To the design office,

We equip pipeline stations for one operator and want a petrol-driven unmanned helicopter with a steerable camera, to patrol the line and look closely at valves and leaks. We expect to take 30 a year. It is a premium tool: reliability and quick repair count for more than price, though we still compare offers.

It must carry 22.7 kg, camera included, and hover with that for 20 minutes in still air at 35 °C. Our other sensors bolt up in the camera's place, with four M5 screws on a 100 mm square, and run on 24 V. Two people carry the machine to the pad, so it should weigh no more than 27.5 kg with its camera and without fuel. With the main blades off it goes in a van bay 3.3 m long, 0.9 m wide and 1.2 m high. The pads are fenced, so the main rotor must stay under 3.5 m across.

The camera needs a zoom picture and a thermal one. It must turn all round without a stop, look from 20 degrees above the horizon to straight down, and follow at 60 degrees per second. Standing on the pad, it needs 100 mm of air under it.

Safety matters most to the operator. The crew works beside the machine with the engine idling, so the rotors must be able to stand still then. If the engine stops in the air, we must still be able to steer the machine to the ground, with the electrics alive for at least 10 minutes. It flies itself, but a safety pilot must be able to take over by hand if the flight controller fails. Anyone beside it must be able to stop the engine. A touchdown at 1 m/s with full load must bend nothing.

Please tell us where you can't meet a figure.

**Design reasoning**

## What has to be lifted

25 kg of helicopter and 22.7 kg of payload make 47.7 kg, so the head is loaded with 470 N. I expect the machine to come out 4 kg heavier, and fuel adds 1.5 kg, so I work out power for 53 kg, or 520 N.

With a 3.0 m rotor (7.07 m²), the downwash at 35 °C is √(520 / (2 × 1.15 × 7.07)) = 5.7 m/s and the ideal power 2.9 kW. At 55% efficiency that is 5.3 kW. Tail, gears and fan add about 1.3 kW, which makes 6.6 kW. A 150 cc two-stroke of 12 kW (16 N m at 7,200 rpm) leaves reserve for climbing.

A 2 m rotor would suit the fence better, but needs about 9.3 kW. At 0.5 kg/kWh, 1.9 litres of petrol (1.4 kg) would then last only 18 minutes. With 3 m they last about 25.

## Main choices

| Question | Alternative | Why it loses | Chosen |
|---|---|---|---|
| 7,200 to 960 rpm | One gear pair, 20 to 150 teeth | At module 2 the wheel is 300 mm across, in a pod 280 mm wide | Two stages, 20:55 and 22:60 |
| Tail drive | Electric motor | Tail may need 3 kW; the alternator gives 0.8 kW | Two toothed belts in series |
| Tail drive | 10 mm shaft, 1,755 mm long | Whirls near 6.5 Hz but turns at 69 Hz: three bearings in the boom, and two bevel boxes | as above |
| Steadying the rotor | Gyros alone | They fail with the controller, just when the safety pilot takes over | Flybar with paddles, above the hub |
| Cooling | Downwash | The engine stands inside the pod | Fan on the alternator rotor |

## From crankshaft to mast

The engine stands shaft down on a clutch housing between two side frames, 136 mm apart. A centrifugal clutch is to leave the rotors still at idle. A sprag clutch in the first wheel lets them overrun a dead engine; it carries 16 × 2.75 = 44 N m and is rated for 85.

The second stage is the harder one: 44 N m / 0.022 m = 2,000 N on teeth 16 mm wide, or 2,000 / (16 × 2 × 0.33) = 190 MPa at the root. That calls for case-hardened steel in oil.

The mast is 20 mm with a 10 mm bore. At 115 N m its shear stress is about 120 MPa where the 8 mm hub bolt crosses it, leaving out the notch; a fatigue sum must follow before release. Its bearings are 177 mm apart. The frames hold the upper one fore and aft, but are soft sideways, so an A-shaped support ties it to the gearbox. I estimate the first sideways mode at 40 Hz, clear of the rotor's 16 and 32 Hz; this needs testing.

## Holding and pitching the blades

A blade of about 1.05 kg, centred at 0.85 m, pulls 1.05 × 0.85 × 100.5² = 9 kN. A thrust bearing in each grip takes this to a 17 mm spindle. The blade hangs on a fitted 10 mm bolt in double shear: 9,000 / (2 × 78.5) = 57 MPa. The glued and screwed wooden root still needs its own sum, for strength and fatigue. A brass bar in the blade's nose brings its balance to 31% of the chord.

Blades turn themselves toward flat pitch. At 12 degrees that is 0.0008 × 10,100 × sin 12° × cos 12° = 1.6 N m each. Through the mixing levers it asks about 0.5 N m of each of the three swashplate servos, which give 1.5 N m continuously and 3 at peak.

Servos driven to opposite ends would tilt the swashplate by 18 degrees, and it meets the mast at about 17. So a bronze sleeve, bonded under the swash ball and riding with it, stops the tilt at 9.5. All three servos at peak press on it with 3 / 0.028 × 0.104 / 0.021 = 530 N, which goes straight through to the mast. The bond bears only the sleeve's drag, about 80 N on 100 mm². Controller and safety pilot's radio are both set to 9 degrees, so that only a fault reaches the stop.

## Yaw without an engine

Both tail belts start on the rotor side of the sprag clutch. Full torque needs 115 / 1.88 = 61 N of tail thrust. At 3 kW the belts run at 6.4 and 9.6 m/s and pull 470 and 310 N, so they are 25 and 15 mm wide.

The boom is 38 × 1.5 mm tube, which leaves the long belt about 7 mm from the wall. The thrust bends it at the rear block with 61 × 1.59 = 97 N m, or 64 MPa. It also moves the tail about 40 mm sideways, so three rollers guide the belt about halfway.

## A camera that never winds up its cable

The ball hangs under the mast on four rubber mounts, on the 100 mm square. Posts of 39 mm bring it low enough to look out under the pod's chin. Each of two 12 mm cross bars carries 112 N; at the bolt holes that is 6 MPa.

Each axis has a 60 rpm gearmotor and 18:72 gears, which give 90 degrees per second. Reaching that in 0.1 s takes about 0.03 kg m² × 15.7 = 0.5 N m, against 0.8 rated. A slip ring, a hollow pan shaft and a hollow tilt axle pass the cables.

## Materials and processes at 30 a year

This volume pays for simple forms and jigs, but not for injection or casting dies.

| Pieces | Material | Process and what it asks |
|---|---|---|
| Side frames, decks, fin | 6061 | Laser; flat outlines |
| Gear case, lid, bearing blocks | 6061 | Milled; seats bored from one zero |
| Gearbox wheels and pinion shafts | 16MnCr5 | Turned, hobbed, case-hardened |
| Mast, spindle, tail shaft | 42CrMo4 | Turned and ground |
| Hub, grips, levers, swashplate | 7075 | Turned and milled |
| Main and tail blades | Spruce, maple | Profiled in wood, routed at the root |
| Landing hoops; braces | 42CrMo4; S355 | Bent or coped tube, welded with preheat |
| Pod halves | ABS | Vacuum-formed; sides need draft |
| Nose, ball, paddles | PA12 | Powder-printed |
| Tanks | HDPE | Rotomoulded |
| Straps, avionics box, shroud | 5052 | Laser and bend |

Engine, clutch, alternator, servos, gearmotors, cameras, bearings, belts, pulleys and ball links are bought.

## Power and wiring

The alternator feeds a 24 V rail. A 222 Wh battery takes over through diodes. The looms run in clips along the outside of the frames and over the tanks, then along the top of the boom. The controller has a board of its own, above the one with the change-over, the servo supplies and the receiver's supply. Each board has its own fuses and diodes to regulator and battery; on a shared board, one loss of power would take the controller and the safety pilot's hand together. The safety receiver can take all five servos from the controller. It can also stop the ignition, as can a switch on the outside.

## Building and repairing it

1. Fix the closed gearbox to the starboard frame, then add belt, blocks and mast support.
2. Set the engine on its housing, fit fan and shroud, and close with the port frame.
3. Add landing gear, swashplate and head.
4. Slide in the boom. The tail case's starboard side comes off, so the endless belt can be laid on.
5. Fit tanks, electronics, camera and pod.

Each main blade comes off with one bolt. The engine is started by a geared hand starter through the pod's top.

## Check against the brief

| Target | Verdict |
|---|---|
| 22.7 kg payload | Bars: met, 6 MPa against 240 at yield. Lift: to be tested; mean lift coefficient is only 0.36 at 53 kg |
| Four M5 on 100 mm; 24 V | Met; the 24 V line has a 3 A fuse, which it shares with the modem |
| 27.5 kg with camera | Missed: about 31.6 kg in metal, wood and plastic. Carbon-fibre frames and boom would save only part of the excess, so I ask the buyer: may it stay? |
| Van bay 3.3 × 0.9 × 1.2 m | Met: 2.92 × 0.76 × 1.00 m, flybar turned lengthways |
| Rotor under 3.5 m | Met: 3.0 m |
| 20 minutes' hover | To be tested; estimate 25 |
| 35 °C in still air | To be tested; 0.14 m³/s of air would warm by about 40 K |
| Zoom and thermal cameras, endless pan | Met |
| Straight down | Met: the ball tilts 40 degrees past it |
| 20 degrees above the horizon | Just met straight ahead: the ball tilts 30 degrees up, and the pod's chin, 188 mm above its middle and 497 ahead, blocks the view from 20.7. With the ball 20 mm higher it would block from about 19. The chin still fills the upper half of a wide picture |
| 60 degrees per second | Met: 90 |
| 100 mm under camera | Not shown: 112 mm as drawn, but hoops and rubber mounts sag under the standing machine. Their sag must be calculated, and stay within 12 mm |
| Rotors still at idle | Not shown: springs hold the clutch's shoes 0.5 mm off the lining, but its engaging speed has to be fixed above the engine's idle speed. There is no rotor brake |
| Steering after engine failure | Drive met; descent to be tested |
| Electrics for 10 minutes | Met: 222 Wh / 216 W, about an hour |
| Takeover by hand | Switching over: met, also if the controller's whole board loses power, since the change-over, the servo supplies and the receiver's supply are on another, with its own fuses and diodes to regulator and battery. To be tried on the bench with the controller's board dead. A fault on the change-over's own board would still cost both, so it needs a way round. The flybar doesn't steady yaw: the receiver's tail output needs a gyro |
| Engine stop by anyone beside it | Met while the rotor stands still. Missed with the rotor turning: the switch then lies under the disc, and only the safety pilot's radio stops the engine. A stop button at the pad's fence must cut the ignition by its own radio link, tried before each start. Beyond the pad, neither a press nor a lost link may stop the engine; how the machine tells that it has left the pad, even with a dead controller, has still to be worked out |
| Touchdown at 1 m/s | To be tested: 27 J, against about 50 J estimated before the hoops yield. First add the weight's work as they give, and a landing on one skid |
| 30 a year | Met by the processes chosen |
| Reliability, quick repair | Open: service lives and repair times are missing |
| Price | Not costed |

Some weak spots stay open. The boom is limber sideways; its frequencies must be compared with the rotors'. If the bond of the tilt stop let go, its sleeve would slide down the mast and stop nothing; so it is tried before delivery and at each service, with the servos driven to opposite ends. It must also get a mechanical hold on the swash ball. The fan's screws must not be longer than 12 mm, or they near the stator. The landing legs enter the picture when the camera looks sideways, and the tail when it looks aft; whether these and the chin may stay is for the buyer to say.

Open points, not yet in the model that follows:

- Fence button: no release without it, since people could be hurt.
- Tilt stop's mechanical hold, way round the change-over, yaw gyro: to be designed.
- Weight, and what stands in the picture: wait for the buyer's answer.

design.py (build123d, millimetres) builds the pieces and their assembly, and ends with product, the parts list, where each made piece names the folder of its shop programs. Its other words: bodies: what moves as one, the first standing still; joins: how the copies of a body hold; joints: a tree, each at 0 in the pose drawn; stops: copies that meet at the end of a range; loops: pins that close a linkage; couples: gears, screws, belts and cables; cables: drawn only; order: each copy with the way it comes from, and how far; show: about six seconds of the product at work; yearly: how many are made in a year; spec: the ratings, loads, sizes and flows of such a product; drives: what moves each axis; tools: tool points with their payload; balances: it walks, flies, swims or balances. Part 1 of 6:

FILE: design.py
"""Unmanned gasoline helicopter with a Bell-Hiller flybar, a belt-driven tail and a pan and tilt camera ball."""

from bisect import bisect
from contextlib import contextmanager
from functools import cache
from math import acos, atan2, cos, degrees, hypot, pi, radians, sin, tan

from build123d import *


X, Y, Z = Vector(1, 0, 0), Vector(0, 1, 0), Vector(0, 0, 1)
SIDES = (1, -1)  # port, starboard
BASE = (Align.CENTER, Align.CENTER, Align.MIN)
PITCH = {3: 0.5, 4: 0.7, 5: 0.8, 6: 1, 8: 1.25, 10: 1.5}  # ISO metric coarse
CORE = {3: 2.5, 4: 3.3, 5: 4.2, 6: 5, 8: 6.8, 10: 8.5}
CLEAR = {3: 3.4, 4: 4.5, 5: 5.5, 6: 6.6, 8: 9, 10: 11}
BEARINGS = {"6004": (20, 42, 12), "6002": (15, 32, 9), "6900": (10, 22, 6), "6903": (17, 30, 7), "6803": (17, 26, 5), "685": (5, 11, 5),
            "686": (6, 13, 5), "688": (8, 16, 5), "6808": (40, 52, 7), "6701": (12, 18, 4), "6001": (12, 28, 8)}
SEATS = {name: round(d - (0.01 if d <= 30 else 0.02), 2) for name, (_, d, _) in BEARINGS.items()}  # N7 for the outer rings
# Inner rings that are pressed on have j5 or k5 seats; most are drawn at the nominal size
BOND = 0.03  # play of a seat that is fixed with retaining compound
SEATS["6701"] = BEARINGS["6701"][1] + BOND
PIN = {d: round(d - 0.02, 2) for d in (3, 4, 10)}  # reamed for hardened dowels, which are pressed in
DOWEL_TRAVEL, DOWEL_PLAY = 1, 0.03  # of two dowels, the second stands in a slot that is so much longer and wider than it
SPRING_PIN = {4: 4.1, 6: 6.1}  # drilled for ISO 8748 coiled pins, which draw the holes into line
KEYS = {3: 1.8, 4: 2.5}  # DIN 6885 parallel keys: width and height, and the depth of the shaft's keyway
KEY_L, LEAD_IN, WASHER_T = 16, 0.4, 1.6
CLINCH_HOLE = 5.4  # for M4 self-clinching nuts
# Side frames, rail and arches have their cut edges broken 0.3, which isn't drawn
# Screws in tapped metal are set with threadlocker, those of pod and nose have a nylon patch

# Landing gear
TRACK, LEG_Y, LEG_D, LEG_WALL, LEG_FOOT = 730, (-128, 108), 16, 1.5, 10
HOOP_Z, HOOP_R, BRACE_Z, BRACE_X, BRACE_WALL, COPE_LAND = 448, 60, 283, 230, 1, 3
BRACE_SPAN = LEG_Y[1] - LEG_Y[0]
DIAGONAL_SPAN = hypot(TRACK / 2 - BRACE_X, HOOP_Z - BRACE_Z)
SKID_D, SKID_WALL, SKID_Z, SKID_REAR, SKID_BEND, TOE_R, TOE_ANGLE, TOE = 22, 1.5, 15, 242, -245, 100, 25, 55
SLEEVE_D, SOCKET_D, SOCKET_L, SLEEVE_GAP, TOE_RING, SKID_SCREW_Z = 30, 29, 54, 7, 18, 16
POST_SEAT, POST_TOP = 477, 497

# Frame
FRAME_X, FRAME_T, BAR, BAR_Z, PAYLOAD_SQUARE = 68, 2.5, 12, 486, 100
FRAME_OUT = FRAME_X + FRAME_T
BOOM_D, BOOM_WALL, BOOM_Z, BOOM_FROM, BOOM_TO = 38, 1.5, 625, 190, 1800
BOOM_BORE = BOOM_D + 0.1  # of all that is clamped on it
BOOM_BLOCK_Y, BOOM_BLOCK_T, BOOM_BLOCK_HOLE, BOOM_BLOCK_TOP, DECK_SCREW_X = (205, 282), 12, 13, BOOM_D / 2 + 6, 39
TRAY_BAR_Y, TRAY_BAR_Z, TRAY_T, STAY_BAR = (-620, -398), 515, 2, (284, 700)
TRAY_Z = TRAY_BAR_Z + BAR / 2

# Gearbox: two spur stages in oil, 7.5 to 1
MODULE, BACKLASH, INPUT_TEETH, FIRST_TEETH, LAY_TEETH, MAIN_TEETH = 2, 0.1, 20, 55, 22, 60
LAY_Y = -MODULE * (LAY_TEETH + MAIN_TEETH) / 2
ENGINE_Y = LAY_Y - MODULE * (INPUT_TEETH + FIRST_TEETH) / 2
CASE_Z, CASE_H, CASE_FLOOR, CASE_WALL, LID_T, CASE_SCREW_Z = 495, 54, 17, 3, 4, 520
LID_Z = CASE_Z + CASE_H
GEAR_ROOMS = [(0, 64), (LAY_Y, 59), (ENGINE_Y, 25)]
CASE_PADS, PAD_W = (40, -41, -123), 16
LID_LUG, LID_BOSS = (0, 71), 39
LID_SCREWS = [(s * 61, y) for s in SIDES for y in CASE_PADS] + [LID_LUG]
SUPPORT_SCREWS = [(x, y) for x, y in LID_SCREWS if y == CASE_PADS[1]]  # these two also hold the mast support's feet
MOUNT_SCREWS = [(s * x, y) for s in SIDES for x, y in ((25, -24), (31, 16))]  # from the engine's axis; they pass through the lid
CASE_DOWEL_Z, RIB_X, RIB_Y, RIB_T, RIB_H, BEARING_FLOAT = 531, (30, 41, 52), (-112, -46), 2.5, 12, 0.7
LID_DOWELS = [(s * 51, CASE_PADS[2]) for s in SIDES]
FILLER, PICKUP, DRAIN, PLUG_BOSS = (40, -66), (-40, 44), (-40, -22), 9
MAST_Z, SHAFT_Z, SHOULDER_Z, TOP_BEARING_Z, SPRAG_Z, BELL_Z = 499, 502, 511, 550, 533, 569
WHEEL_PIN_Z, BELL_PIN_Z, PULLEY_PIN_Z, COLLAR_PIN_Z = 538, 575, 608, 670

# Engine and its cooling
MOUNT_Z, MOUNT_T, MOUNT_D, MOUNT_FLOOR, ENGINE_HOLES, ENGINE_FOOT, ENGINE_PILOT = 598, 10, 98, 6, 38, 14, 90
ENGINE_Z = MOUNT_Z + MOUNT_T
BACKPLATE, ROTOR_TOP, ROTOR_PILOT, STATOR_HOLES, FAN_HOLES = 78, 102, (26, 5), 18, 22
FLYWHEEL_TAPER, CLUTCH_TAPER, CRANK_D, TAPER, WOODRUFF = (87, 107), (-6, -17), 17, 5, (3, 3.7, 10)  # 1 in 5, with DIN 6888 keys
FIN_HALF, FIN_SPAN, FIN_Z, FIN_PITCH, CYLINDER_Z = 54, (-160, -70), (4, 76), 4.5, 40
FAN_D, FAN_T, FAN_BLADES, FAN_BLADE, STARTER_HEX, STARTER_HOLE = 160, 3, 14, (28, 3, 23), 10, 20
FLOOR_PLATE, SHROUD_T, SHROUD_H, SHROUD_LUGS, SHROUD_EYE, BAFFLE_HALF, BAFFLE_Y, SHROUD_BEND = 2, 1, 50, 53, 104, 56, (-163, -64), 3
SCROLL_R, SCROLL_SHIFT, SCROLL_END, TONGUE_R, RAMP_Y = 85, 20, 206, 12, (-90, -164)
SHROUD_POSTS = [(75, -58), (84, 42), (-70, 70), (-101, -75)]
EXHAUST_Y, EXHAUST_HOLES, CARB_X, THROTTLE_Y, THROTTLE_Z, THROTTLE_ARM, THROTTLE_SERVO_Z, THROTTLE_SPACER = -88, 22, 70, -185, 655, 20, 575, 12
PIPE_D, PIPE_WALL, PIPE_LAP, PIPE_R, PIPE_RUN, PIPE_SWEEP = 22, 1, 10, 45, 110, 15

# Mast, swashplate and servos
MAST_D, MAST_BORE, MAST_TOP, BLOCK_Z, BLOCK_T, BLOCK_HOLE, GUIDE_Y, GUIDE_T, GUIDE_HOLE = 20, 10, 819, 676, 15, 7, -45, 3, 4.5
SUPPORT_T, SUPPORT_LEG, SUPPORT_KNEE, SUPPORT_ARCH, SUPPORT_HEAD, SUPPORT_R = 4, (48, 67), 598, 606, 12, 6  # its legs stand astride the mast pulley
SUPPORT_FOOT, SUPPORT_WINDOW, SUPPORT_HOLE = (12, 6), (38, 619, 678), 4.8  # the wide holes leave the mast block where its dowels put it
SWASH_Z, SWASH_R, UPPER_R, UPPER_BALL_Z, KEEPER_R = 720, 52, 30, 12, 29.5
SWASH_SIDE = (round(SWASH_R * cos(radians(30))), -SWASH_R / 2)
BALL_D, STUD, BALL_TOP = 7, 6.5, 10  # link ball: its diameter, and the heights of its middle and of its screw's head over the seat
SERVO_Z, HORN, HORN_FACE, SERVO_TAB, SERVO_SWING = 655, 28, 14, 2.5, 27
SERVO_HOLES = [(-10 + a, b) for a in (-24, 24) for b in (-5, 5)]  # standard servo, holes on 48 x 10
SERVO_REACH = SERVO_TAB + HORN_FACE + STUD
BULKHEAD_Y, BULKHEAD_T, BULKHEAD_HOLES = SWASH_R + SERVO_REACH, 8, (642, 683)

# Rotor head; u runs along the blades, v along the flybar
HUB_Z, HEAD_ANGLE, FLYBAR_RISE, HUB_HALF, HUB_V, HUB_BARREL, HUB_NECK, HUB_FOOT, HUB_BOLT, GUIDE_PIN_U = 835, -30, 40, 18, 21, 30, -22, -47, -30, 14
SPINDLE_D, SPINDLE_BOSS, SPINDLE_ROOM, DRIVE_PIN, DRIVE_BUSH, HUB_BOLT_D = 17, 24, 26, 10, (12, 8), 8
DAMPER_D, DAMPER_L, TEETER, SEESAW_W, SEESAW_H, SEESAW_HALF = 32, 12, 15, 20, 16, 62
FLYBAR_D, FLYBAR_HALF, PADDLE_FROM, PADDLE_TO, PADDLE_CHORD, FLYBAR_ARM_U, FLYBAR_ARM_V, FLYBAR_ARM_T = 6, 360, 320, 448, 70, 40, 36.5, 9
ARM_HOLES, ARM_FOOT, ARM_V, LEVER_T = (54, 70), 19, 25, 5
MIXER_SWASH, MIXER_SEESAW = 12, 25  # at the ends of its swing the pitch link still passes beside the pivot's head
MIXER_V = ARM_V + LEVER_T + 0.5
MIXER_BALL_V = MIXER_V + LEVER_T + STUD
WASHOUT_Z, WASHOUT_HALF, WASHOUT_U, RADIUS_ARM, ROD_END = 766, 15, 24, 14, 20
DRIVE_U = UPPER_R + STUD
# Grips, by distance from the rotor's axis: root, thrust shoulder, fork, blade bolt; then barrel, gap, thickness and width of the fork;
# inside: both radial bearings, the throat between them, the thrust bearing's diameter and height, and how far its shaft washer is under that diameter
MAIN_GRIP = dict(root=34, shoulder=84, fork=118, bolt=155, barrel=40, gap=24, thick=41, wide=36, inner="6903", outer="6903", throat=24, race=30, thrust=9, under=0, screw=10)
TAIL_GRIP = dict(root=11, shoulder=30, fork=54, bolt=76, barrel=22, gap=16, thick=24, wide=20, inner="688", outer="688", throat=11.5, race=16, thrust=5, under=0.4, screw=5)
SHIM = 0.5
RACE_SEAT, RACE_RELIEF = 3, 0.5  # both washers of an ISO 104 thrust bearing are equally wide: past the housing washer's seat, the bore is so much wider
# Blades: tip radius, chord, thickness, root flats, end of the root's taper, cheek length and width, cheek screws and their holes
MAIN_BLADE = dict(tip=1500, chord=110, thick=15, flats=12, taper=166, cheek=130, wide=36, screws=(45, 95), screw=5, hole=5.3)
TAIL_BLADE = dict(tip=350, chord=55, thick=7.5, flats=6, taper=62, cheek=86, wide=18, screws=(24, 39, 54, 69), screw=3, hole=3.2)
WEIGHT, WEIGHT_L, WEIGHT_AT, WEIGHT_PINS = 6, 900, (22, 870), (-300, 0, 300)  # brass in the main blade's nose balances it at 31% of the chord
WEIGHT_PIN_X = (-18, 6)  # where the cross pins end, from the weight's middle

# Tail drive: two 5GT belts in series, 80 to 24 and 36 to 28
BELT_PITCH, BELT_T, FIRST_BELT, TAIL_BELT_W, BELT_Z, COUNTER_Y = 5, 1.7, (525, 25), 15, 587.5, 124.5
PULLEY_TEETH = {"mast": 80, "counter": 24, "boom": 36, "tail": 28}
PULLEY_R = {name: round(n * BELT_PITCH / (2 * pi) - 0.57, 2) for name, n in PULLEY_TEETH.items()}
COUNTER_Z, COUNTER_BLOCK_T, COUNTER_HOLE, BELT_TAKE_UP = (572, 603), (9, 10), 6, 3
# Idlers at both ends bring the strands' backs within 7.5 of the boom's axis; three rollers halfway keep them there when the boom bends
BELT_BACK, IDLER_REACH, BELT_GUIDE_Y, TWIST_FROM = 7.5, 52, 850, 30
IDLER = dict(d=20, wide=17, core=10, long=24, screw=5)
ROLLER = dict(d=7, wide=16, core=4.6, long=17, screw=3)
IDLER_X, ROLLER_X, ROLLER_HOLE = BELT_BACK + IDLER["d"] / 2, BELT_BACK + ROLLER["d"] / 2, 7.5

# Tail
TAIL_Y, TAIL_X, TAIL_ANGLE, TAIL_HALF, TAIL_HIGH, TAIL_CASE_FROM, TAIL_CLAMP_Y, TAIL_PIN_Y, FIN_T = 1880, 70, 27, 19, 27, 1760, (1769, 1783), 1788, 2
TAIL_CLAMP_Z, FIN_X = -BOOM_D / 2 - 6.5, -BOOM_D / 2 - 5.5
RING_X, PLATE_X, SLIDER_PIN_X, SLIDER_SLOT, TAIL_BALL_R, TAIL_FLAT, RING_FLAT = 28, 43, 41.5, (33, 46.5), 24, 10.5, 24
RING_HALF, RING_LIP = 4.5, 1  # the slider ring holds two bearings side by side, against the tilt that the bellcrank gives it
CRANK_ARMS, CRANK_Z, CRANK_T, TAIL_HORN = (28, 24), TAIL_HIGH + 0.5, 5, 12
CLAMP_Y, STAY_CLAMP_Y, CLAMP_W, CLAMP_TOP, CLAMP_SCREW, CLAMP_EAR, SLIT = (1271, 1407, 1551, 1692), 1097, 14, BOOM_D / 2 + 8.5, -BOOM_D / 2 - 10, 9, 2
RAIL_FROM, RAIL_TO, RAIL_HALF, RAIL_T, RAIL_FLANGE, TAIL_SERVO = 1200, 1715, 20, 2, (1208, 1355, 40), (1300, 677)
RAIL_Z, RAIL_CORNER = BOOM_Z + CLAMP_TOP, 2
STAY_D, STAY_POST, STAY_FLAT, GPS_AT, WHIP_AT, PLUG_Y, TIE_Y = 6, 12, 16, (-6, 1490), (-14, 1610), 465, (731, 932)
JUNCTION, JUNCTION_AT = (34, 60, 26), (-3, 1362)
FIN = [(1700, 605), (1700, 650), (1728, 724), (1790, 738), (1925, 738), (1925, 730), (1832, 722), (1800, 660), (1835, 615), (1835, 590), (1805, 575), (1822, 535), (1735, 522)]
SKID_WIRE_D, SKID_WIRE_FROM, SKID_WIRE_ANGLE, SKID_WIRE_L, HOLDER, HOLDER_SCREW, COMPASS_AT = 4, (1730, 560), 46, 455, (10, 24, 32), (8, 16), (1781, 574)

# Camera ball
BALL_Y, BALL_Z, BALL_R, BALL_WALL, PORT, PORT_Z, SLOT_AT, SLOT = 5, 245, 133, 2, (82, 96), 12, (86, 8), (11, 34)
ARCH_X, ARCH_R, ARCH_TOP, ARCH_END, ARCH_W, ARCH_T, ARCH_Y, RUNG_ANGLES = 150, 105, 149, -33, 14, 4, 40, (6, 32, 58)
HUB_SCREWS_X, PIVOT_SCREWS_Z, YOKE_TOP = 22, 6, ARCH_TOP + ARCH_W / 2
# Inside the ball and above the yoke
GIMBAL_TEETH, GIMBAL_PINION, GEAR_T, GEAR_HOLES, MOTOR_HOLES, MOTOR_WALL, SLIP_RING_HOLES = 72, 18, 6, 14, 8.5, 6, 17.5
MOTOR_POCKET, MOTOR_SHAFT = (24, 3.5), 12  # 25 mm gearmotor: two M3 on 17, and a 4 mm D shaft
GIMBAL_CENTRES = (GIMBAL_TEETH + GIMBAL_PINION) / 2
CHEEK_X, FLOOR_Z, FLOOR_T, FLOOR_SCREWS_Y, SHELL_BOSSES, LIP_SCREWS, LIP_Z = 95, -38, 2.5, 22, (66, 58), (32, 148, 212, 328), -7
CAMERA_HOLES, SPOTTER_HOLES = [(0, -30), (0, -75)], [(82, -48), (82, -64)]
GIMBAL_BOARD, GIMBAL_BOARD_AT, GIMBAL_BOARD_HOLES = (76, 56), (18, 42), [(a * 34, b * 24) for a in SIDES for b in SIDES]
PAN_Z, PAN_BOSS, PAN_POST, PAN_BEARINGS = 416, 24, 39, (0, 14)  # the long posts let the camera look out under the pod's chin

# Tanks and electrics
TANK, TANK_R, TANK_WALL, TANK_AT, TANK_NECK, PAD_T, STRAP_Y, STRAP_W, STRAP_T, STRAP_EAR = (48, 224, 106), 12, 2, (-20, 590), -85, 4, (-62, 62), 16, 1, 9
TANK_KEY, TANK_KEY_H, TANK_KEY_Z, TANK_WINDOW, TRIM, LINER_T = (89, 20), 7, 615, 48, 4, 1  # a raised panel enters the side frame's window, between rubber trims
STRAP_HALF, STRAP_RISE, STRAP_R = TANK[2] / 2 + LINER_T, PAD_T + TANK[0] + LINER_T, TANK_R + LINER_T
STRAP_HOLE = STRAP_HALF + STRAP_T + STRAP_EAR
BATTERY, BATTERY_Y, BATTERY_TIES = (128, 72, 62), -572, 30
BOX_Y, BOX_T, BOX_MOUNT, BOX_PILLAR, FLIGHT_BOARD = -466, 1.2, 12, 60, (112, 104)  # the pillars leave room for a mated XT60 and the bend of its lead
BOARD_Z = BOX_T + 10
BOX = (124, 116, BOARD_Z + 1.6 + BOX_PILLAR)
BOX_HOLES = [(a * 50, b * 46) for a in SIDES for b in SIDES]
CONTROLLER_BOARD, CONTROLLER_AT, CONTROLLER_HOLES = (34, 48), (-30, -17), [(a * 13, b * 20) for a in SIDES for b in SIDES]
CONTROLLER_STANDOFFS = [(CONTROLLER_AT[0] + x, CONTROLLER_AT[1] + y) for x, y in CONTROLLER_HOLES]
FLIGHT_SOCKETS = {"battery": (0, -30), "regulator": (43, 7), "pickup": (-39, 32), "starboard servo": (-26, 32), "rear servo": (-13, 32), "inertial unit": (0, 32), "receiver": (13, 41),
                  "throttle servo": (26, 32), "port servo": (39, 32), "kill switch": (-42, 20), "ignition": (-30, 20), "modem": (-14, 20), "gimbal": (3, 20), "boom": (26, 20)}
GIMBAL_SOCKETS = {"slip ring": (12, 21), "tilt motor": (-18, 21), "zoom camera": (-18, -8), "spotter camera": (18, -21), "attitude sensor": (-1, -21)}
REGULATOR_AT, MODULE_HOLES, SWITCH_AT, FUEL_ELBOW_AT, TRAY_GROMMET, ATTITUDE_AT = (-458, 538), 36, (284, 684), (284, 661), (8, -380, 9), (46, -50)
LOOM_CLIPS, CLIP_BORE, CLIP_T, CLIP_TAB = [(-265, 533), (48, 681)], 14, 1.2, 14

# Pod: y, half width, bottom, top, height of the widest line, fullness above and below it
POD = [(-692, 53, 518, 554, 536, 3.5, 3), (-684, 70, 509, 568, 538, 4, 3), (-660, 87, 499, 584, 542, 5, 3), (-600, 106, 478, 611, 550, 6, 3.2),
       (-530, 120, 452, 642, 560, 7, 3.4), (-475, 127, 430, 667, 570, 7, 3.6), (-420, 132, 431, 691, 582, 7, 3.6), (-355, 136, 436, 718, 598, 7, 3.6),
       (-280, 139, 445, 744, 612, 6.5, 3.6), (-200, 140, 454, 758, 622, 6, 3.6), (-120, 140, 464, 763, 628, 5.5, 3.6), (0, 138, 487, 764, 632, 5, 3.8),
       (100, 133, 496, 762, 634, 4.5, 4), (190, 119, 499, 758, 632, 4, 4), (235, 106, 528, 755, 634, 3.8, 3.8), (270, 93, 580, 750, 650, 3.6, 3.6)]
FAIRING = [(-132, 24, 690, 755, 720, 3, 3), (-117, 48, 690, 780, 720, 3.5, 3), (-92, 62, 690, 790, 720, 4, 3), (-40, 70, 690, 792, 720, 4.5, 3),
           (30, 71, 690, 789, 720, 4.5, 3), (140, 68, 690, 778, 720, 4.5, 3), (270, 62, 690, 764, 720, 4, 3)]
POD_WALL, POD_DRAFT, POD_TRIM, SEAM_Y, MAST_OPENING, BELLY = 2, 0.035, 14, -355, 48, (80, -370, 130)
POD_POSTS, NOSE_POST, GROMMET = [(-236, 558, 60), (195, 683, 40), (-335, 502, 45)], (-376, 505, 45), 3  # y, z, length of the post
NOSE_LIP, LIP_FROM_Z = 10, 545  # the halves lie on it
STRIP_HALF, STRIP_Y, STRIP_SCREWS, STRIP_SCREW_X = 15, ((-340, -138), (54, 266)), ((-315, -200), (75, 245)), -8  # under the top seam
CHIN_POST, CHIN_SEAT = 15, 4  # under the front cross bar
INTAKE, INTAKE_Z = (116, 24), 531
WINDOW_AT, WINDOW_SLOPE, WINDOW_FRAME, WINDOW, PANE_T = (-460, 676), 23.7, (132, 98), (100, 56), 1.5


# ---------------------------------------------------------------- features

def half_section(points):
    """The sketch to revolve about Z, from (radius, height) points."""
    with BuildSketch(Plane.XZ) as sketch:
        Polygon(*points, align=None)
    return sketch.sketch


def stepped(outside, inside=(), edge=0.4):
    """(radius, height) points of a turned piece from (diameter, from, to) steps, with its outer edges and mouths chamfered."""
    start, end = outside[0][1], outside[-1][2]
    inner = [p for d, a, b in inside or [(0, start, end)] for p in ((d / 2, a), (d / 2, b))]
    points = list(dict.fromkeys(p for d, a, b in outside for p in ((d / 2, a), (d / 2, b)))) + inner[::-1]
    out = []
    for a, p, b in zip(points[-1:] + points, points, points[1:] + points[:1]):
        u, v = Vector(a) - Vector(p), Vector(b) - Vector(p)
        if p[0] > 0 and v.cross(u).Z > 0 and min(u.length, v.length) > 2.2 * edge > 0:
            out += [(round(q.X, 3), round(q.Y, 3)) for q in (Vector(p) + u.normalized() * edge, Vector(p) + v.normalized() * edge)]
        else:
            out.append(p)
    return out


def facing(point, way, x=None):
    """A place whose z axis is the given way."""
    return Location(Plane(origin=point, z_dir=way, x_dir=x or (X if abs(Vector(way).normalized().X) < 0.9 else Y)))


def pin(points, way, d, length, mode=Mode.ADD):
    with Locations(*(facing(p, way) for p in points)):
        Cylinder(d / 2, length, align=BASE, mode=mode)


def drill(points, way, d, depth):
    pin(points, way, d, depth, Mode.SUBTRACT)


def tap(points, way, d, depth):
    """Blind threads; the core hole runs three pitches further."""
    drill(points, way, d, depth)
    drill(points, way, CORE[d], depth + 3 * PITCH[d])


def seat(point, way, d, depth):
    """A bore that fits, with its lead-in."""
    drill([point], way, d, depth)
    with Locations(facing(point, way)):
        Cone(d / 2 + LEAD_IN, d / 2, LEAD_IN, align=BASE, mode=Mode.SUBTRACT)


def bearing_seat(point, way, name, depth=None):
    seat(point, way, SEATS[name], depth or BEARINGS[name][2])


def dowel_seats(points, d, depth):
    """For two dowels along Z: a reamed hole locates the piece, and a slot that points at the hole keeps it from turning."""
    (x, y), (u, v) = points
    drill([(x, y, 0)], Z, d, depth)
    with BuildSketch() as slot:
        with Locations((u, v)):
            SlotOverall(d + DOWEL_TRAVEL, d + DOWEL_PLAY, rotation=degrees(atan2(v - y, u - x)))
    extrude(slot.sketch, depth, dir=Z, mode=Mode.SUBTRACT)


def keyway(z, d, key):
    """For a parallel key on the +X side of a shaft along Z."""
    with BuildSketch(Plane.YZ.offset(d / 2 - KEYS[key])) as slot:
        with Locations((0, z)):
            SlotOverall(KEY_L + 0.2, key - 0.02, rotation=90)
    extrude(slot.sketch, d, mode=Mode.SUBTRACT)


def slab(x, y, z, mode=Mode.ADD):
    """A box between the given pairs of coordinates."""
    with Locations((min(x), min(y), min(z))):
        Box(*(abs(b - a) for a, b in (x, y, z)), align=(Align.MIN,) * 3, mode=mode)


def ring_of(radius, count, z=0, start=0):
    return [(radius * cos(a), radius * sin(a), z) for a in (radians(start + 360 * k / count) for k in range(count))]


def blend(sketch, radius):
    """Rounds the inside corners of a sketch's outline, as a cutter leaves them."""
    rim = sketch.sketch_local.face().outer_wire()
    add(Face(rim.offset_2d(radius).offset_2d(-radius)), mode=Mode.REPLACE)


def lever_outline(*eyes):
    """A lever round its eyes, each (x, y, radius): discs joined by their tangents."""
    with BuildSketch() as sketch:
        for (x, y, r), (u, v, s) in zip(eyes, eyes[1:]):
            along, lean = atan2(v - y, u - x), acos((r - s) / hypot(u - x, v - y))
            a, b = (Vector(cos(along + t), sin(along + t)) for t in (lean, -lean))
            p, q, way = Vector(x, y), Vector(u, v), Vector(cos(along), sin(along))
            with BuildLine():
                Line(p + b * r, q + b * s)
                ThreePointArc(q + b * s, q + way * s, q + a * s)
                Line(q + a * s, p + a * r)
                ThreePointArc(p + a * r, p - way * r, p + b * r)
            make_face()
    return sketch.sketch


def gear_outline(module, teeth, backlash):
    """Involute teeth of 20 degrees, the first on +X."""
    pitch_r = module * teeth / 2
    base, tip, root = pitch_r * cos(radians(20)), pitch_r + module, pitch_r - 1.25 * module
    involute = lambda r: tan(t := acos(min(base / r, 1))) - t
    half = lambda r: (pi * module / 2 - backlash) / (2 * pitch_r) + involute(pitch_r) - involute(r)
    low = max(base, root + 0.35 * module)
    foot = pi / teeth - 0.1 * module / root
    edges = []
    for k in range(teeth):
        p = lambda r, a: Vector(r * cos(a + 2 * pi * k / teeth), r * sin(a + 2 * pi * k / teeth))
        for s in SIDES:
            edges.append(Edge.make_three_point_arc(*(p(r, s * half(r)) for r in (low, (low + tip) / 2, tip))))
            edges.append(Edge.make_three_point_arc(p(low, s * half(low)), p(0.7 * root + 0.3 * low, s * (0.72 * half(low) + 0.28 * foot)), p(root, s * foot)))
        edges.append(Edge.make_three_point_arc(p(tip, -half(tip)), p(tip, 0), p(tip, half(tip))))
        edges.append(Edge.make_line(p(root, foot), p(root, 2 * pi / teeth - foot)))
    return Face(Wire(edges))


def hobbed(module, teeth, backlash, start, end):
    """Cuts the gaps between the teeth from a turned blank."""
    rim = Face(Wire.make_circle(module * (teeth / 2 + 3)), [gear_outline(module, teeth, backlash).outer_wire()])
    extrude(Pos(0, 0, start) * rim, end - start, dir=Z, mode=Mode.SUBTRACT)


def servo_window():
    """The opening for a standard servo whose output is at the origin."""
    with BuildSketch() as sketch:
        with Locations((-10, 0)):
            RectangleRounded(41, 21, 2)
    return sketch.sketch


def turned(profile):
    with BuildPart() as part:
        revolve(half_section(profile), Axis.Z)
    return part.part


# ---------------------------------------------------------------- landing gear

def tube_along(path, d, bore):
    with BuildSketch(Plane(origin=path @ 0, z_dir=path % 0)) as section:
        Circle(d / 2)
        Circle(bore / 2, mode=Mode.SUBTRACT)
    return section.sketch


def make_hoop():
    """The spring of the landing gear: chrome-molybdenum tube, hardened after welding."""
    with BuildPart() as hoop:
        with BuildLine(Plane.XZ) as path:
            FilletPolyline((-TRACK / 2, LEG_FOOT), (-TRACK / 2, HOOP_Z), (TRACK / 2, HOOP_Z), (TRACK / 2, LEG_FOOT), radius=HOOP_R)
        sweep(tube_along(path.wire(), LEG_D, LEG_D - 2 * LEG_WALL), path.wire())
        drill([(-TRACK, 0, SKID_SCREW_Z)], X, CLEAR[4], 2 * TRACK)
    return hoop.part


def coped_tube(span):
    """A brace along X, coped at both ends for tubes that run along Z."""
    with BuildPart() as brace:
        pin([(COPE_LAND, 0, 0)], X, LEG_D, span - 2 * COPE_LAND)
        drill([(0, 0, 0)], X, LEG_D - 2 * BRACE_WALL, span)
        drill([(x, 0, -LEG_D) for x in (0, span)], Z, LEG_D + 0.1, 2 * LEG_D)
    return brace.part


def make_brace():
    return coped_tube(BRACE_SPAN)


def make_diagonal():
    return coped_tube(DIAGONAL_SPAN)


def make_leg_post():
    """Stands on the hoop; the side frame sits on its shoulder."""
    with BuildPart() as post:
        pin([(0, 0, COPE_LAND)], Z, LEG_D, POST_TOP - HOOP_Z - COPE_LAND)
        drill([(-LEG_D, 0, 0)], X, LEG_D + 0.1, 2 * LEG_D)
        for x in ((-LEG_D, 0), (5, LEG_D)):
            slab(x, (-LEG_D, LEG_D), (POST_SEAT - HOOP_Z, POST_TOP), Mode.SUBTRACT)
        drill([(0, 0, BAR_Z - HOOP_Z)], X, CLEAR[5], LEG_D)
    return post.part


def skid_path(start, toe):
    with BuildLine(Plane.YZ) as path:
        straight = Line((start, 0), (SKID_BEND, 0))
        bend = JernArc((SKID_BEND, 0), (-1, 0), TOE_R, -TOE_ANGLE)
        PolarLine((SKID_BEND - TOE_R * sin(radians(TOE_ANGLE)), TOE_R * (1 - cos(radians(TOE_ANGLE)))), toe, 180 - TOE_ANGLE)
    return path.wire()


def make_skid():
    path = skid_path(SKID_REAR, TOE)
    with BuildPart() as skid:
        sweep(tube_along(path, SKID_D, SKID_D - 2 * SKID_WALL), path)
        drill([(0, y, 0) for y in LEG_Y], Z, LEG_D + 0.1, SKID_D)
        drill([(-SKID_D, y, SKID_SCREW_Z - SKID_Z) for y in LEG_Y], X, CLEAR[4], 2 * SKID_D)
    return skid.part


SOCKET = stepped([(SOCKET_D, -SOCKET_L / 2, SOCKET_L / 2)], [(SKID_D + 0.2, -SOCKET_L / 2, SOCKET_L / 2)], 0.8)
SOCKET_SEAT = 13.5


def make_skid_socket():
    """The leg enters along Y; one cross bolt holds leg, socket and skid."""
    with BuildPart() as socket:
        revolve(half_section(SOCKET), Axis.Z)
        drill([(0, 0, 0)], Y, LEG_D + 0.1, SOCKET_D)
        for s in SIDES:
            drill([(0, SKID_SCREW_Z - SKID_Z, 0)], X * s, CLEAR[4], SOCKET_D)
            drill([(s * SOCKET_SEAT, SKID_SCREW_Z - SKID_Z, 0)], X * s, 8.5, SOCKET_D)
    return socket.part


SLEEVE_ENDS = [y + s * (SOCKET_L / 2 + SLEEVE_GAP) for y in LEG_Y for s in (-1, 1)]
SLEEVES = {"mid": SLEEVE_ENDS[2] - SLEEVE_ENDS[1], "rear": SKID_REAR - 6 - SLEEVE_ENDS[3], "toe": TOE_RING}


def make_front_sleeve():
    """The same hose, pushed round the bend of the toe."""
    path = skid_path(SLEEVE_ENDS[0], TOE - TOE_RING - SLEEVE_GAP)
    with BuildPart() as hose:
        sweep(tube_along(path, SLEEVE_D, SKID_D), path)
    return hose.part


# ---------------------------------------------------------------- frame

BARS = [(y, TRAY_BAR_Z) for y in TRAY_BAR_Y] + [(BALL_Y + s * PAYLOAD_SQUARE / 2, BAR_Z) for s in SIDES] + [STAY_BAR]
LEG_BARS = [(y, BAR_Z) for y in LEG_Y]
CASE_HOLES = [(y, CASE_SCREW_Z) for y in CASE_PADS]
MOUNT_HOLES = [(ENGINE_Y + s * ENGINE_HOLES, MOUNT_Z + MOUNT_T / 2) for s in SIDES]
BLOCK_HOLES = [(s * BLOCK_HOLE, BLOCK_Z + BLOCK_T / 2) for s in SIDES]
BULK_HOLES = [(BULKHEAD_Y + BULKHEAD_T / 2, z) for z in BULKHEAD_HOLES]
COUNTER_HOLES = [(COUNTER_Y + s * COUNTER_HOLE, z - way * t / 2) for z, t, way in zip(COUNTER_Z, COUNTER_BLOCK_T, SIDES) for s in SIDES]
CASE_DOWELS, BLOCK_DOWEL = [(y, CASE_DOWEL_Z) for y in CASE_PADS[::2]], (0, BLOCK_Z + BLOCK_T / 2)  # they set the mast's bearings in line
BOOM_HOLES = [(y, BOOM_Z + s * BOOM_BLOCK_HOLE) for y in BOOM_BLOCK_Y for s in SIDES]
STRAP_HOLES = [(y, TANK_AT[1] + s * STRAP_HOLE) for y in STRAP_Y for s in SIDES]
UNIT_HOLES = [(REGULATOR_AT[0] + s * MODULE_HOLES, REGULATOR_AT[1]) for s in SIDES]
CLIP_HOLES = [(y, z - CLIP_TAB) for y, z in LOOM_CLIPS]
FRAME_NUTS = STRAP_HOLES + UNIT_HOLES + CLIP_HOLES
FRAME_SERVOS = [(SWASH_SIDE[1] + HORN, SERVO_Z), (THROTTLE_Y, THROTTLE_SERVO_Z)]  # both have their horns forward
FRAME = [(-629, 507), (-550, 500), (-490, POST_SEAT), (66, POST_SEAT), (80, 500), (96, POST_SEAT), (120, POST_SEAT), (130, 520), (190, 522), (226, 552),
         (262, 602), (296, 602), (296, 712), (240, 712), (215, 697), (-54, 697), (-104, 614), (-212, 614), (-250, 574), (-480, 564), (-629, 532)]
FRAME_WINDOWS = [[(-225, 495), (-142, 495), (-142, 550), (-212, 550)],
                 [(-112, 538), (-76, 538), (-76, 600), (-112, 585)], [(-TANK_WINDOW, 538), (TANK_WINDOW, 538), (TANK_WINDOW, 631), (-TANK_WINDOW, 631)],
                 [(78, 537), (185, 537), (230, 586), (144, 586), (144, 556), (105, 556), (105, 622), (78, 622)],
                 [(96, 660), (180, 660), (180, 684), (96, 684)], [(222, 610), (266, 615), (266, 690), (222, 680)]]


def make_side_frame():
    """Drawn flat: X is the helicopter's y, Y its z. It is left whole beside the muffler, to shield the loom."""
    with BuildPart() as frame:
        with BuildSketch() as plate:
            Polygon(*FRAME, align=None)
            for window in FRAME_WINDOWS:
                Polygon(*window, align=None, mode=Mode.SUBTRACT)
            fillet(plate.vertices(), 5)
            for y, z in FRAME_SERVOS:
                add(Pos(y, z) * Rot(0, 0, 180) * servo_window(), mode=Mode.SUBTRACT)
            for d, points in ((CLEAR[5], BARS + LEG_BARS + CASE_HOLES + MOUNT_HOLES + BOOM_HOLES),
                              (CLEAR[4], BLOCK_HOLES + BULK_HOLES + [p[:2] for p in (*POD_POSTS, NOSE_POST)]),
                              (CLINCH_HOLE, FRAME_NUTS), (4, [BLOCK_DOWEL]), (6.2, [SWITCH_AT, FUEL_ELBOW_AT]),
                              (5.5, [(BOOM_BLOCK_Y[0], BOOM_Z + CLAMP_SCREW)]),  # lets the key through to the boom's clamp
                              (CLEAR[3], [(y - a, z + b) for y, z in FRAME_SERVOS for a, b in SERVO_HOLES])):
                with Locations(*points):
                    Circle(d / 2, mode=Mode.SUBTRACT)
            with Locations(*COUNTER_HOLES):  # the countershaft slides to tension the first belt
                SlotOverall(CLEAR[4] + BELT_TAKE_UP, CLEAR[4], mode=Mode.SUBTRACT)
        extrude(amount=FRAME_T)
        dowel_seats(CASE_DOWELS, 4, FRAME_T)
    return frame.part


def tap_ends(points, d, depth):
    """Threads in both ends of a piece that stands between the side frames."""
    for s in SIDES:
        tap([(s * FRAME_X, y, z) for y, z in points], X * -s, d, depth)


def dowel_ends(points):
    for s in SIDES:
        drill([(s * FRAME_X, y, z) for y, z in points], X * -s, PIN[4], 10.5)


def make_cross_bar():
    """Two of these give the payload face: four M5 on a 100 square."""
    with BuildPart() as bar:
        Box(2 * FRAME_X, BAR, BAR)
        tap_ends([(0, 0)], 5, 10)
        drill([(x, 0, -BAR) for x in (-PAYLOAD_SQUARE / 2, 0, PAYLOAD_SQUARE / 2)], Z, 5, 2 * BAR)
    return bar.part


MOUNT_FOOT = LID_Z + LID_T - MOUNT_Z
ENGINE_FEET = [(a * ENGINE_HOLES, b * ENGINE_HOLES, 0) for a in SIDES for b in SIDES]


def make_engine_mount():
    """The clutch housing: one set-up bores it for the engine's pilot and for the boss of the gearbox, so that clutch and bell run true."""
    with BuildPart() as mount:
        with BuildSketch():
            Rectangle(2 * FRAME_X, MOUNT_D + 4)
            with Locations(*[(s * (FRAME_X + 4), 0) for s in SIDES]):
                RectangleRounded(40, 54, 10.5, mode=Mode.SUBTRACT)
        extrude(amount=MOUNT_T)
        pin([(0, 0, 0)], -Z, MOUNT_D, -MOUNT_FOOT)
        seat((0, 0, MOUNT_T), -Z, ENGINE_PILOT + 0.05, MOUNT_T - MOUNT_FOOT - MOUNT_FLOOR)
        seat((0, 0, MOUNT_FOOT), Z, LID_BOSS + 0.05, MOUNT_FLOOR)
        drill([(*p, MOUNT_FOOT) for p in MOUNT_SCREWS], Z, CLEAR[5], MOUNT_FLOOR)
        drill(ENGINE_FEET, Z, 6, MOUNT_T)
        for way in (X, Y):  # they cool the clutch, and let the bell's pin through
            drill([way * -MOUNT_D + Z * (BELL_PIN_Z - MOUNT_Z)], way, 24, 2 * MOUNT_D)
        tap_ends([(s * ENGINE_HOLES, MOUNT_T / 2) for s in SIDES], 5, 10)
    return mount.part


def bearing_bar(name, width, thick, hole, *more):
    """A bar between the frames with a bearing seat in its underside; more: what its outline has besides."""
    d = BEARINGS[name][1]
    with BuildPart() as bar:
        with BuildSketch() as plan:
            Rectangle(2 * FRAME_X, width)
            Circle(d / 2 + 5)
            for outline in more:
                add(outline)
            blend(plan, 6)
            with Locations(*[(s * (d / 4 + 29), 0) for s in SIDES]):
                SlotOverall(40 - d / 2, width - 11, mode=Mode.SUBTRACT)
        extrude(amount=thick)
        drill([(0, 0, 0)], Z, d - 5, thick)
        bearing_seat((0, 0, 0), Z, name)
        tap_ends([(s * hole, thick / 2) for s in SIDES], 4, 9)
    return bar.part


def make_mast_block():
    """The lip over the bearing takes the rotor's lift."""
    with BuildSketch() as nose:
        Rectangle(20, -GUIDE_Y, align=(Align.CENTER, Align.MAX))
    with BuildPart() as block:
        add(bearing_bar("6004", 24, BLOCK_T, BLOCK_HOLE, nose.sketch))
        tap([(s * GUIDE_HOLE, GUIDE_Y, BLOCK_T / 2) for s in SIDES], Y, 4, 12)
        dowel_ends([(0, BLOCK_T / 2)])
    return block.part


SUPPORT_Y, SUPPORT_Z = GUIDE_Y - GUIDE_T, LID_Z + LID_T


def make_mast_support():
    """Holds the mast block sideways against the gearbox; the side frames hold it fore and aft. Drawn flat, from the lid up; Z points forward."""
    (inner, outer), (wide, high), (half, sill, peak) = SUPPORT_LEG, SUPPORT_FOOT, SUPPORT_WINDOW
    side = [(outer, SUPPORT_Z), (outer, SUPPORT_KNEE), (SUPPORT_HEAD, BLOCK_Z + BLOCK_T)]
    with BuildPart() as support:
        with BuildSketch(Plane.XY.shift_origin((0, -SUPPORT_Z, 0))) as web:
            Polygon(*side, *((-x, z) for x, z in side[::-1]), align=None)
            with Locations((0, SUPPORT_Z)):
                Rectangle(2 * inner, 2 * (SUPPORT_ARCH - SUPPORT_Z), mode=Mode.SUBTRACT)
            Polygon((-half, sill), (half, sill), (0, peak), align=None, mode=Mode.SUBTRACT)
            fillet(web.vertices().filter_by(lambda v: v.Y > SUPPORT_Z + 1), SUPPORT_R)
        extrude(amount=SUPPORT_T)
        for x, y in SUPPORT_SCREWS:
            slab((x - wide / 2, x + wide / 2), (0, high), (0, SUPPORT_Y - y - wide / 2))
            drill([(x, 0, SUPPORT_Y - y)], Y, CLEAR[4], high)
        drill([(s * GUIDE_HOLE, BLOCK_Z + BLOCK_T / 2 - SUPPORT_Z, 0) for s in SIDES], Z, SUPPORT_HOLE, SUPPORT_T)
    return support.part


def make_counter_block():
    return bearing_bar("6900", 21, COUNTER_BLOCK_T[0], COUNTER_HOLE)


def make_idler_block():
    """The countershaft's upper bearing, and two arms for the tail belt's idlers. The pulley above it is overhung, so that the belt slips on."""
    thick = COUNTER_BLOCK_T[1]
    arms = [lever_outline((0, 0, 14), (s * IDLER_X, IDLER_REACH, 7)) for s in SIDES]
    with BuildPart() as block:
        add(bearing_bar("6001", 21, thick, COUNTER_HOLE, *arms))
        drill([(s * IDLER_X, IDLER_REACH, 0) for s in SIDES], Z, IDLER["screw"], thick)
    return block.part


def make_bulkhead():
    """Carries the rear swash servo. Drawn flat, about the servo's height; Z points forward."""
    low, high = (z - SERVO_Z for z in BULKHEAD_HOLES)
    with BuildPart() as wall:
        with BuildSketch():
            with Locations((0, (low + high) / 2)):
                Rectangle(2 * FRAME_X, high - low + 12)
            add(Pos(-HORN, 0) * servo_window(), mode=Mode.SUBTRACT)
            with Locations((22, (low + high) / 2)):
                RectangleRounded(60, 38, 7, mode=Mode.SUBTRACT)
            with Locations((-34, 22)):
                SlotOverall(38, 12, mode=Mode.SUBTRACT)
        extrude(amount=-BULKHEAD_T)
        drill([(a - HORN, b, 0) for a, b in SERVO_HOLES], -Z, 3, BULKHEAD_T)
        tap_ends([(y, -BULKHEAD_T / 2) for y in (low, high)], 4, 9)
    return wall.part


def slit_clamp(ear, length):
    """A slit under the boom's bore, and the screw that draws it shut."""
    slab((-SLIT / 2, SLIT / 2), (0, -50), (-length, length), Mode.SUBTRACT)
    drill([(0, CLAMP_SCREW, 0)], X, CLEAR[4], ear)
    drill([(0, CLAMP_SCREW, 0)], -X, 4, ear)


def make_boom_block():
    """Holds the boom's root; the boom slides in it to tension the belt. Z runs along the boom."""
    with BuildPart() as block:
        with BuildSketch() as face:
            with Locations((0, BOOM_BLOCK_TOP)):
                Rectangle(2 * FRAME_X, BOOM_BLOCK_TOP + BOOM_BLOCK_HOLE + 7, align=(Align.CENTER, Align.MAX))
            with Locations((0, -1)):
                Circle(BOOM_D / 2 + 5)
            with Locations((0, CLAMP_SCREW + 3)):
                Rectangle(2 * CLAMP_EAR, 16)
            blend(face, 2.5)
            with Locations(*[(s * DECK_SCREW_X, 1) for s in SIDES]):
                RectangleRounded(27, 30, 6, mode=Mode.SUBTRACT)
        extrude(amount=BOOM_BLOCK_T / 2, both=True)
        seat((0, 0, -BOOM_BLOCK_T / 2), Z, BOOM_BORE, BOOM_BLOCK_T)
        slit_clamp(CLAMP_EAR, BOOM_BLOCK_T)
        tap_ends([(s * BOOM_BLOCK_HOLE, 0) for s in SIDES], 5, 10)
        drill([(s * DECK_SCREW_X, 0, 0) for s in SIDES], Y, 5, BOOM_BLOCK_TOP)
    return block.part


DECK_SCREWS = [(s * DECK_SCREW_X, y) for s in SIDES for y in BOOM_BLOCK_Y]


def make_boom_deck():
    """Ties the boom blocks together, so that the tail rotor's thrust reaches the side frames edgewise."""
    with BuildPart() as deck:
        with BuildSketch():
            with Locations((0, sum(BOOM_BLOCK_Y) / 2)):
                RectangleRounded(2 * DECK_SCREW_X + 20, BOOM_BLOCK_Y[1] - BOOM_BLOCK_Y[0] + 18, 8)
                Circle(26, mode=Mode.SUBTRACT)
        extrude(amount=FRAME_T)
        drill([(*p, 0) for p in DECK_SCREWS], Z, CLEAR[5], FRAME_T)
    return deck.part


def make_swash_guide():
    with BuildPart() as guide:
        with BuildSketch():
            RectangleRounded(20, SWASH_Z + 26 - BLOCK_Z, 3, align=(Align.CENTER, Align.MIN))
            with Locations((0, SWASH_Z - BLOCK_Z + 28)):
                SlotOverall(100, 6.2, rotation=90, mode=Mode.SUBTRACT)
            with Locations(*[(s * GUIDE_HOLE, BLOCK_T / 2) for s in SIDES]):
                Circle(CLEAR[4] / 2, mode=Mode.SUBTRACT)
        extrude(amount=GUIDE_T)
    return guide.part


GUIDE_BUSH = stepped([(9, -3.2, -2.2), (6, -2.2, 2.2), (9, 2.2, 3.2)], [(4.1, -3.2, 3.2)], 0)


def make_guide_bush():
    """Slides on the swashplate's pin, and runs in the guide's fork."""
    return turned(GUIDE_BUSH)


# ---------------------------------------------------------------- gearbox

@cache
def case_outline():
    with BuildSketch() as outline:
        for y, r in GEAR_ROOMS:
            with Locations((0, y)):
                Circle(r + CASE_WALL)
        with Locations(*[(0, y) for y in CASE_PADS]):
            Rectangle(2 * FRAME_X, PAD_W)
        with Locations(LID_LUG, *((x, ENGINE_Y + y) for x, y in MOUNT_SCREWS)):
            Circle(7.5)
        blend(outline, 6.5)
    return outline.sketch


def make_gear_case():
    """Its ribs stand in the belly's opening; the shroud bleeds air onto its lid."""
    floor = CASE_FLOOR - CASE_WALL
    with BuildPart() as case:
        extrude(Pos(0, 0, floor) * case_outline(), CASE_H - floor, dir=Z)
        for y, name, z in ((0, "6004", MAST_Z), (LAY_Y, "6002", SHAFT_Z), (ENGINE_Y, "6002", SHAFT_Z)):
            pin([(0, y, floor)], -Z, BEARINGS[name][1] + 7, CASE_Z + floor - z + 4)
        pin([(*DRAIN, floor)], -Z, 16, 6)
        with BuildSketch(Plane.XY.offset(floor)):
            with Locations(*[(s * x, sum(RIB_Y) / 2) for s in SIDES for x in RIB_X]):
                Rectangle(RIB_T, RIB_Y[1] - RIB_Y[0])
        extrude(amount=-RIB_H)
        for y, r in GEAR_ROOMS:
            drill([(0, y, CASE_FLOOR)], Z, 2 * r, CASE_H)
        for y, name, z in ((0, "6004", MAST_Z), (LAY_Y, "6002", SHAFT_Z), (ENGINE_Y, "6002", SHAFT_Z)):
            bearing_seat((0, y, CASE_FLOOR), -Z, name, CASE_Z + CASE_FLOOR - z)
            drill([(0, y, z - CASE_Z)], -Z, BEARINGS[name][1] - 5, 1.5)
        drill([(*DRAIN, 0)], Z, 8, CASE_FLOOR)
        tap([(*p, CASE_H) for p in LID_SCREWS], -Z, 4, 10)
        tap([(x, ENGINE_Y + y, CASE_H) for x, y in MOUNT_SCREWS], -Z, 5, 12)
        drill([(*p, CASE_H) for p in LID_DOWELS], -Z, PIN[4], 9)
        tap_ends([(y, z - CASE_Z) for y, z in CASE_HOLES], 5, 9)
        dowel_ends([(y, z - CASE_Z) for y, z in CASE_DOWELS])
    return case.part


SEALS = [(0, 20, 30, 4), (ENGINE_Y, 15, 26, 12)]  # y, shaft, outside, height of the seat over the joint face
FLOATING_SEAT = BEARINGS["6002"][1] + 0.02  # G7


def make_gear_lid():
    """The upper bearings slide in it, under wave washers. Bedded on anaerobic flange sealant, which isn't drawn"""
    deep = TOP_BEARING_Z - LID_Z + BEARINGS["6002"][2] + BEARING_FLOAT
    with BuildPart() as lid:
        extrude(case_outline(), LID_T, dir=Z)
        pin([(0, LAY_Y, 0)], Z, LID_BOSS, deep + 4)
        pin([(*FILLER, 0)], Z, 17, PLUG_BOSS)
        pin([(*PICKUP, 0)], Z, 14.5, PLUG_BOSS)
        for y, shaft, d, z in SEALS:
            pin([(0, y, 0)], Z, LID_BOSS, z + 7)
            drill([(0, y, 0)], Z, shaft + 7, z)
            drill([(0, y, z)], Z, d, 7)
        for y in (LAY_Y, ENGINE_Y):
            seat((0, y, 0), Z, FLOATING_SEAT, deep)
        drill([(0, LAY_Y, deep)], Z, 25, 1.5)
        drill([(*FILLER, 0)], Z, 10, PLUG_BOSS)
        drill([(*PICKUP, 0)], Z, 8, PLUG_BOSS)
        drill([(*p, 0) for p in LID_SCREWS], Z, CLEAR[4], LID_T)
        drill([(x, ENGINE_Y + y, 0) for x, y in MOUNT_SCREWS], Z, CLEAR[5], LID_T)
        dowel_seats(LID_DOWELS, 4, LID_T)
    return lid.part


def tip_d(teeth, module=MODULE):
    return module * (teeth + 2)


INPUT_FACE, LAY_FACE, FIRST_FACE, MAIN_FACE = (32, 44), (11, 29), (2, 12), (3, 19)
JOURNAL, SPRAG, SPRAG_FIT = 15.01, (25, 52, 15), 0.02  # k5 in the 6002 bearings, which have C3 play; the CSK25 sprag clutch is pressed in (N6) and on (n6)
INPUT_SHAFT = stepped([(JOURNAL, 0, 9), (20, 9, 32), (tip_d(INPUT_TEETH), *INPUT_FACE), (20, 44, 48), (JOURNAL, 48, 79)])
LAYSHAFT = stepped([(JOURNAL, 0, 9), (20, 9, 11), (tip_d(LAY_TEETH), *LAY_FACE), (32, 29, 31), (SPRAG[0] + SPRAG_FIT, 31, 46), (20, 46, 48), (JOURNAL, 48, 57)])


def make_input_shaft():
    with BuildPart() as shaft:
        revolve(half_section(INPUT_SHAFT), Axis.Z)
        hobbed(MODULE, INPUT_TEETH, BACKLASH, *INPUT_FACE)
        drill([(-10, 0, BELL_PIN_Z - SHAFT_Z)], X, SPRING_PIN[4], 20)
    return shaft.part


def make_layshaft():
    with BuildPart() as shaft:
        revolve(half_section(LAYSHAFT), Axis.Z)
        hobbed(MODULE, LAY_TEETH, BACKLASH, *LAY_FACE)
    return shaft.part


FIRST_WHEEL = stepped([(64, 0, 2), (tip_d(FIRST_TEETH), *FIRST_FACE), (64, 12, SPRAG[2])], [(SPRAG[1] - SPRAG_FIT, 0, SPRAG[2])])
FIRST_WINDOWS, MAIN_WINDOWS = (41, 13, 10), (35, 26, 6)  # circle, diameter, count

MAIN_WHEEL = stepped([(26, 0, 3), (tip_d(MAIN_TEETH), *MAIN_FACE), (34, 19, 34)], [(MAST_D, 0, 34)])
MAIN_RECESS = (34, 104, 8)  # hub, rim, height of the web


def make_first_wheel():
    """Its bore takes the sprag clutch, so that the rotors overrun a stopped engine."""
    with BuildPart() as wheel:
        revolve(half_section(FIRST_WHEEL), Axis.Z)
        hobbed(MODULE, FIRST_TEETH, BACKLASH, *FIRST_FACE)
        drill(ring_of(FIRST_WINDOWS[0], FIRST_WINDOWS[2]), Z, FIRST_WINDOWS[1], SPRAG[2])
    return wheel.part


def recess(hub, rim, z, depth):
    revolve(half_section([(hub / 2, z), (rim / 2, z), (rim / 2, z + depth), (hub / 2, z + depth)]), Axis.Z, mode=Mode.SUBTRACT)


def make_main_wheel():
    with BuildPart() as wheel:
        revolve(half_section(MAIN_WHEEL), Axis.Z)
        recess(*MAIN_RECESS, MAIN_FACE[1])
        hobbed(MODULE, MAIN_TEETH, BACKLASH, *MAIN_FACE)
        drill(ring_of(MAIN_WINDOWS[0], MAIN_WINDOWS[2]), Z, MAIN_WINDOWS[1], MAIN_FACE[1])
        drill([(0, -20, WHEEL_PIN_Z - SHOULDER_Z)], Y, SPRING_PIN[6], 40)
    return wheel.part


MAST_SEATS = BLOCK_Z + BLOCK_T - MAST_Z
MAST = stepped([(MAST_D, 0, MAST_SEATS), (MAST_D - 0.04, MAST_SEATS, MAST_TOP - MAST_Z)], [(MAST_BORE, 0, MAST_TOP - MAST_Z)], 0.8)
MAST_HOLES = [(WHEEL_PIN_Z, SPRING_PIN[6]), (PULLEY_PIN_Z, SPRING_PIN[4]), (COLLAR_PIN_Z, SPRING_PIN[4])]


def make_mast():
    with BuildPart() as mast:
        revolve(half_section(MAST), Axis.Z)
        for z, d in MAST_HOLES:
            drill([(0, -MAST_D, z - MAST_Z)], Y, d, 2 * MAST_D)
        drill([(-MAST_D, 0, HUB_Z + HUB_BOLT - MAST_Z)], X, HUB_BOLT_D, 2 * MAST_D)
    return mast.part


COLLAR = stepped([(30, -5, 4.5), (26, 4.5, BLOCK_Z - COLLAR_PIN_Z)], [(MAST_D, -5, BLOCK_Z - COLLAR_PIN_Z)])


def make_lift_collar():
    with BuildPart() as collar:
        revolve(half_section(COLLAR), Axis.Z)
        drill([(0, -20, 0)], Y, SPRING_PIN[4], 40)
    return collar.part


CLUTCH_D, BELL_BORE, BELL_FLOOR, BELL_H = 78, 81, 14, 35  # for a 78 mm centrifugal clutch and its liner
BELL = stepped([(26, 0, 11), (86, 11, BELL_H)], [(15, 0, BELL_FLOOR), (BELL_BORE, BELL_FLOOR, BELL_H)])


def make_clutch_bell():
    with BuildPart() as bell:
        revolve(half_section(BELL), Axis.Z)
        drill(ring_of(26, 6), Z, 14, 14)
        drill([(-15, 0, BELL_PIN_Z - BELL_Z)], X, SPRING_PIN[4], 30)
    return bell.part
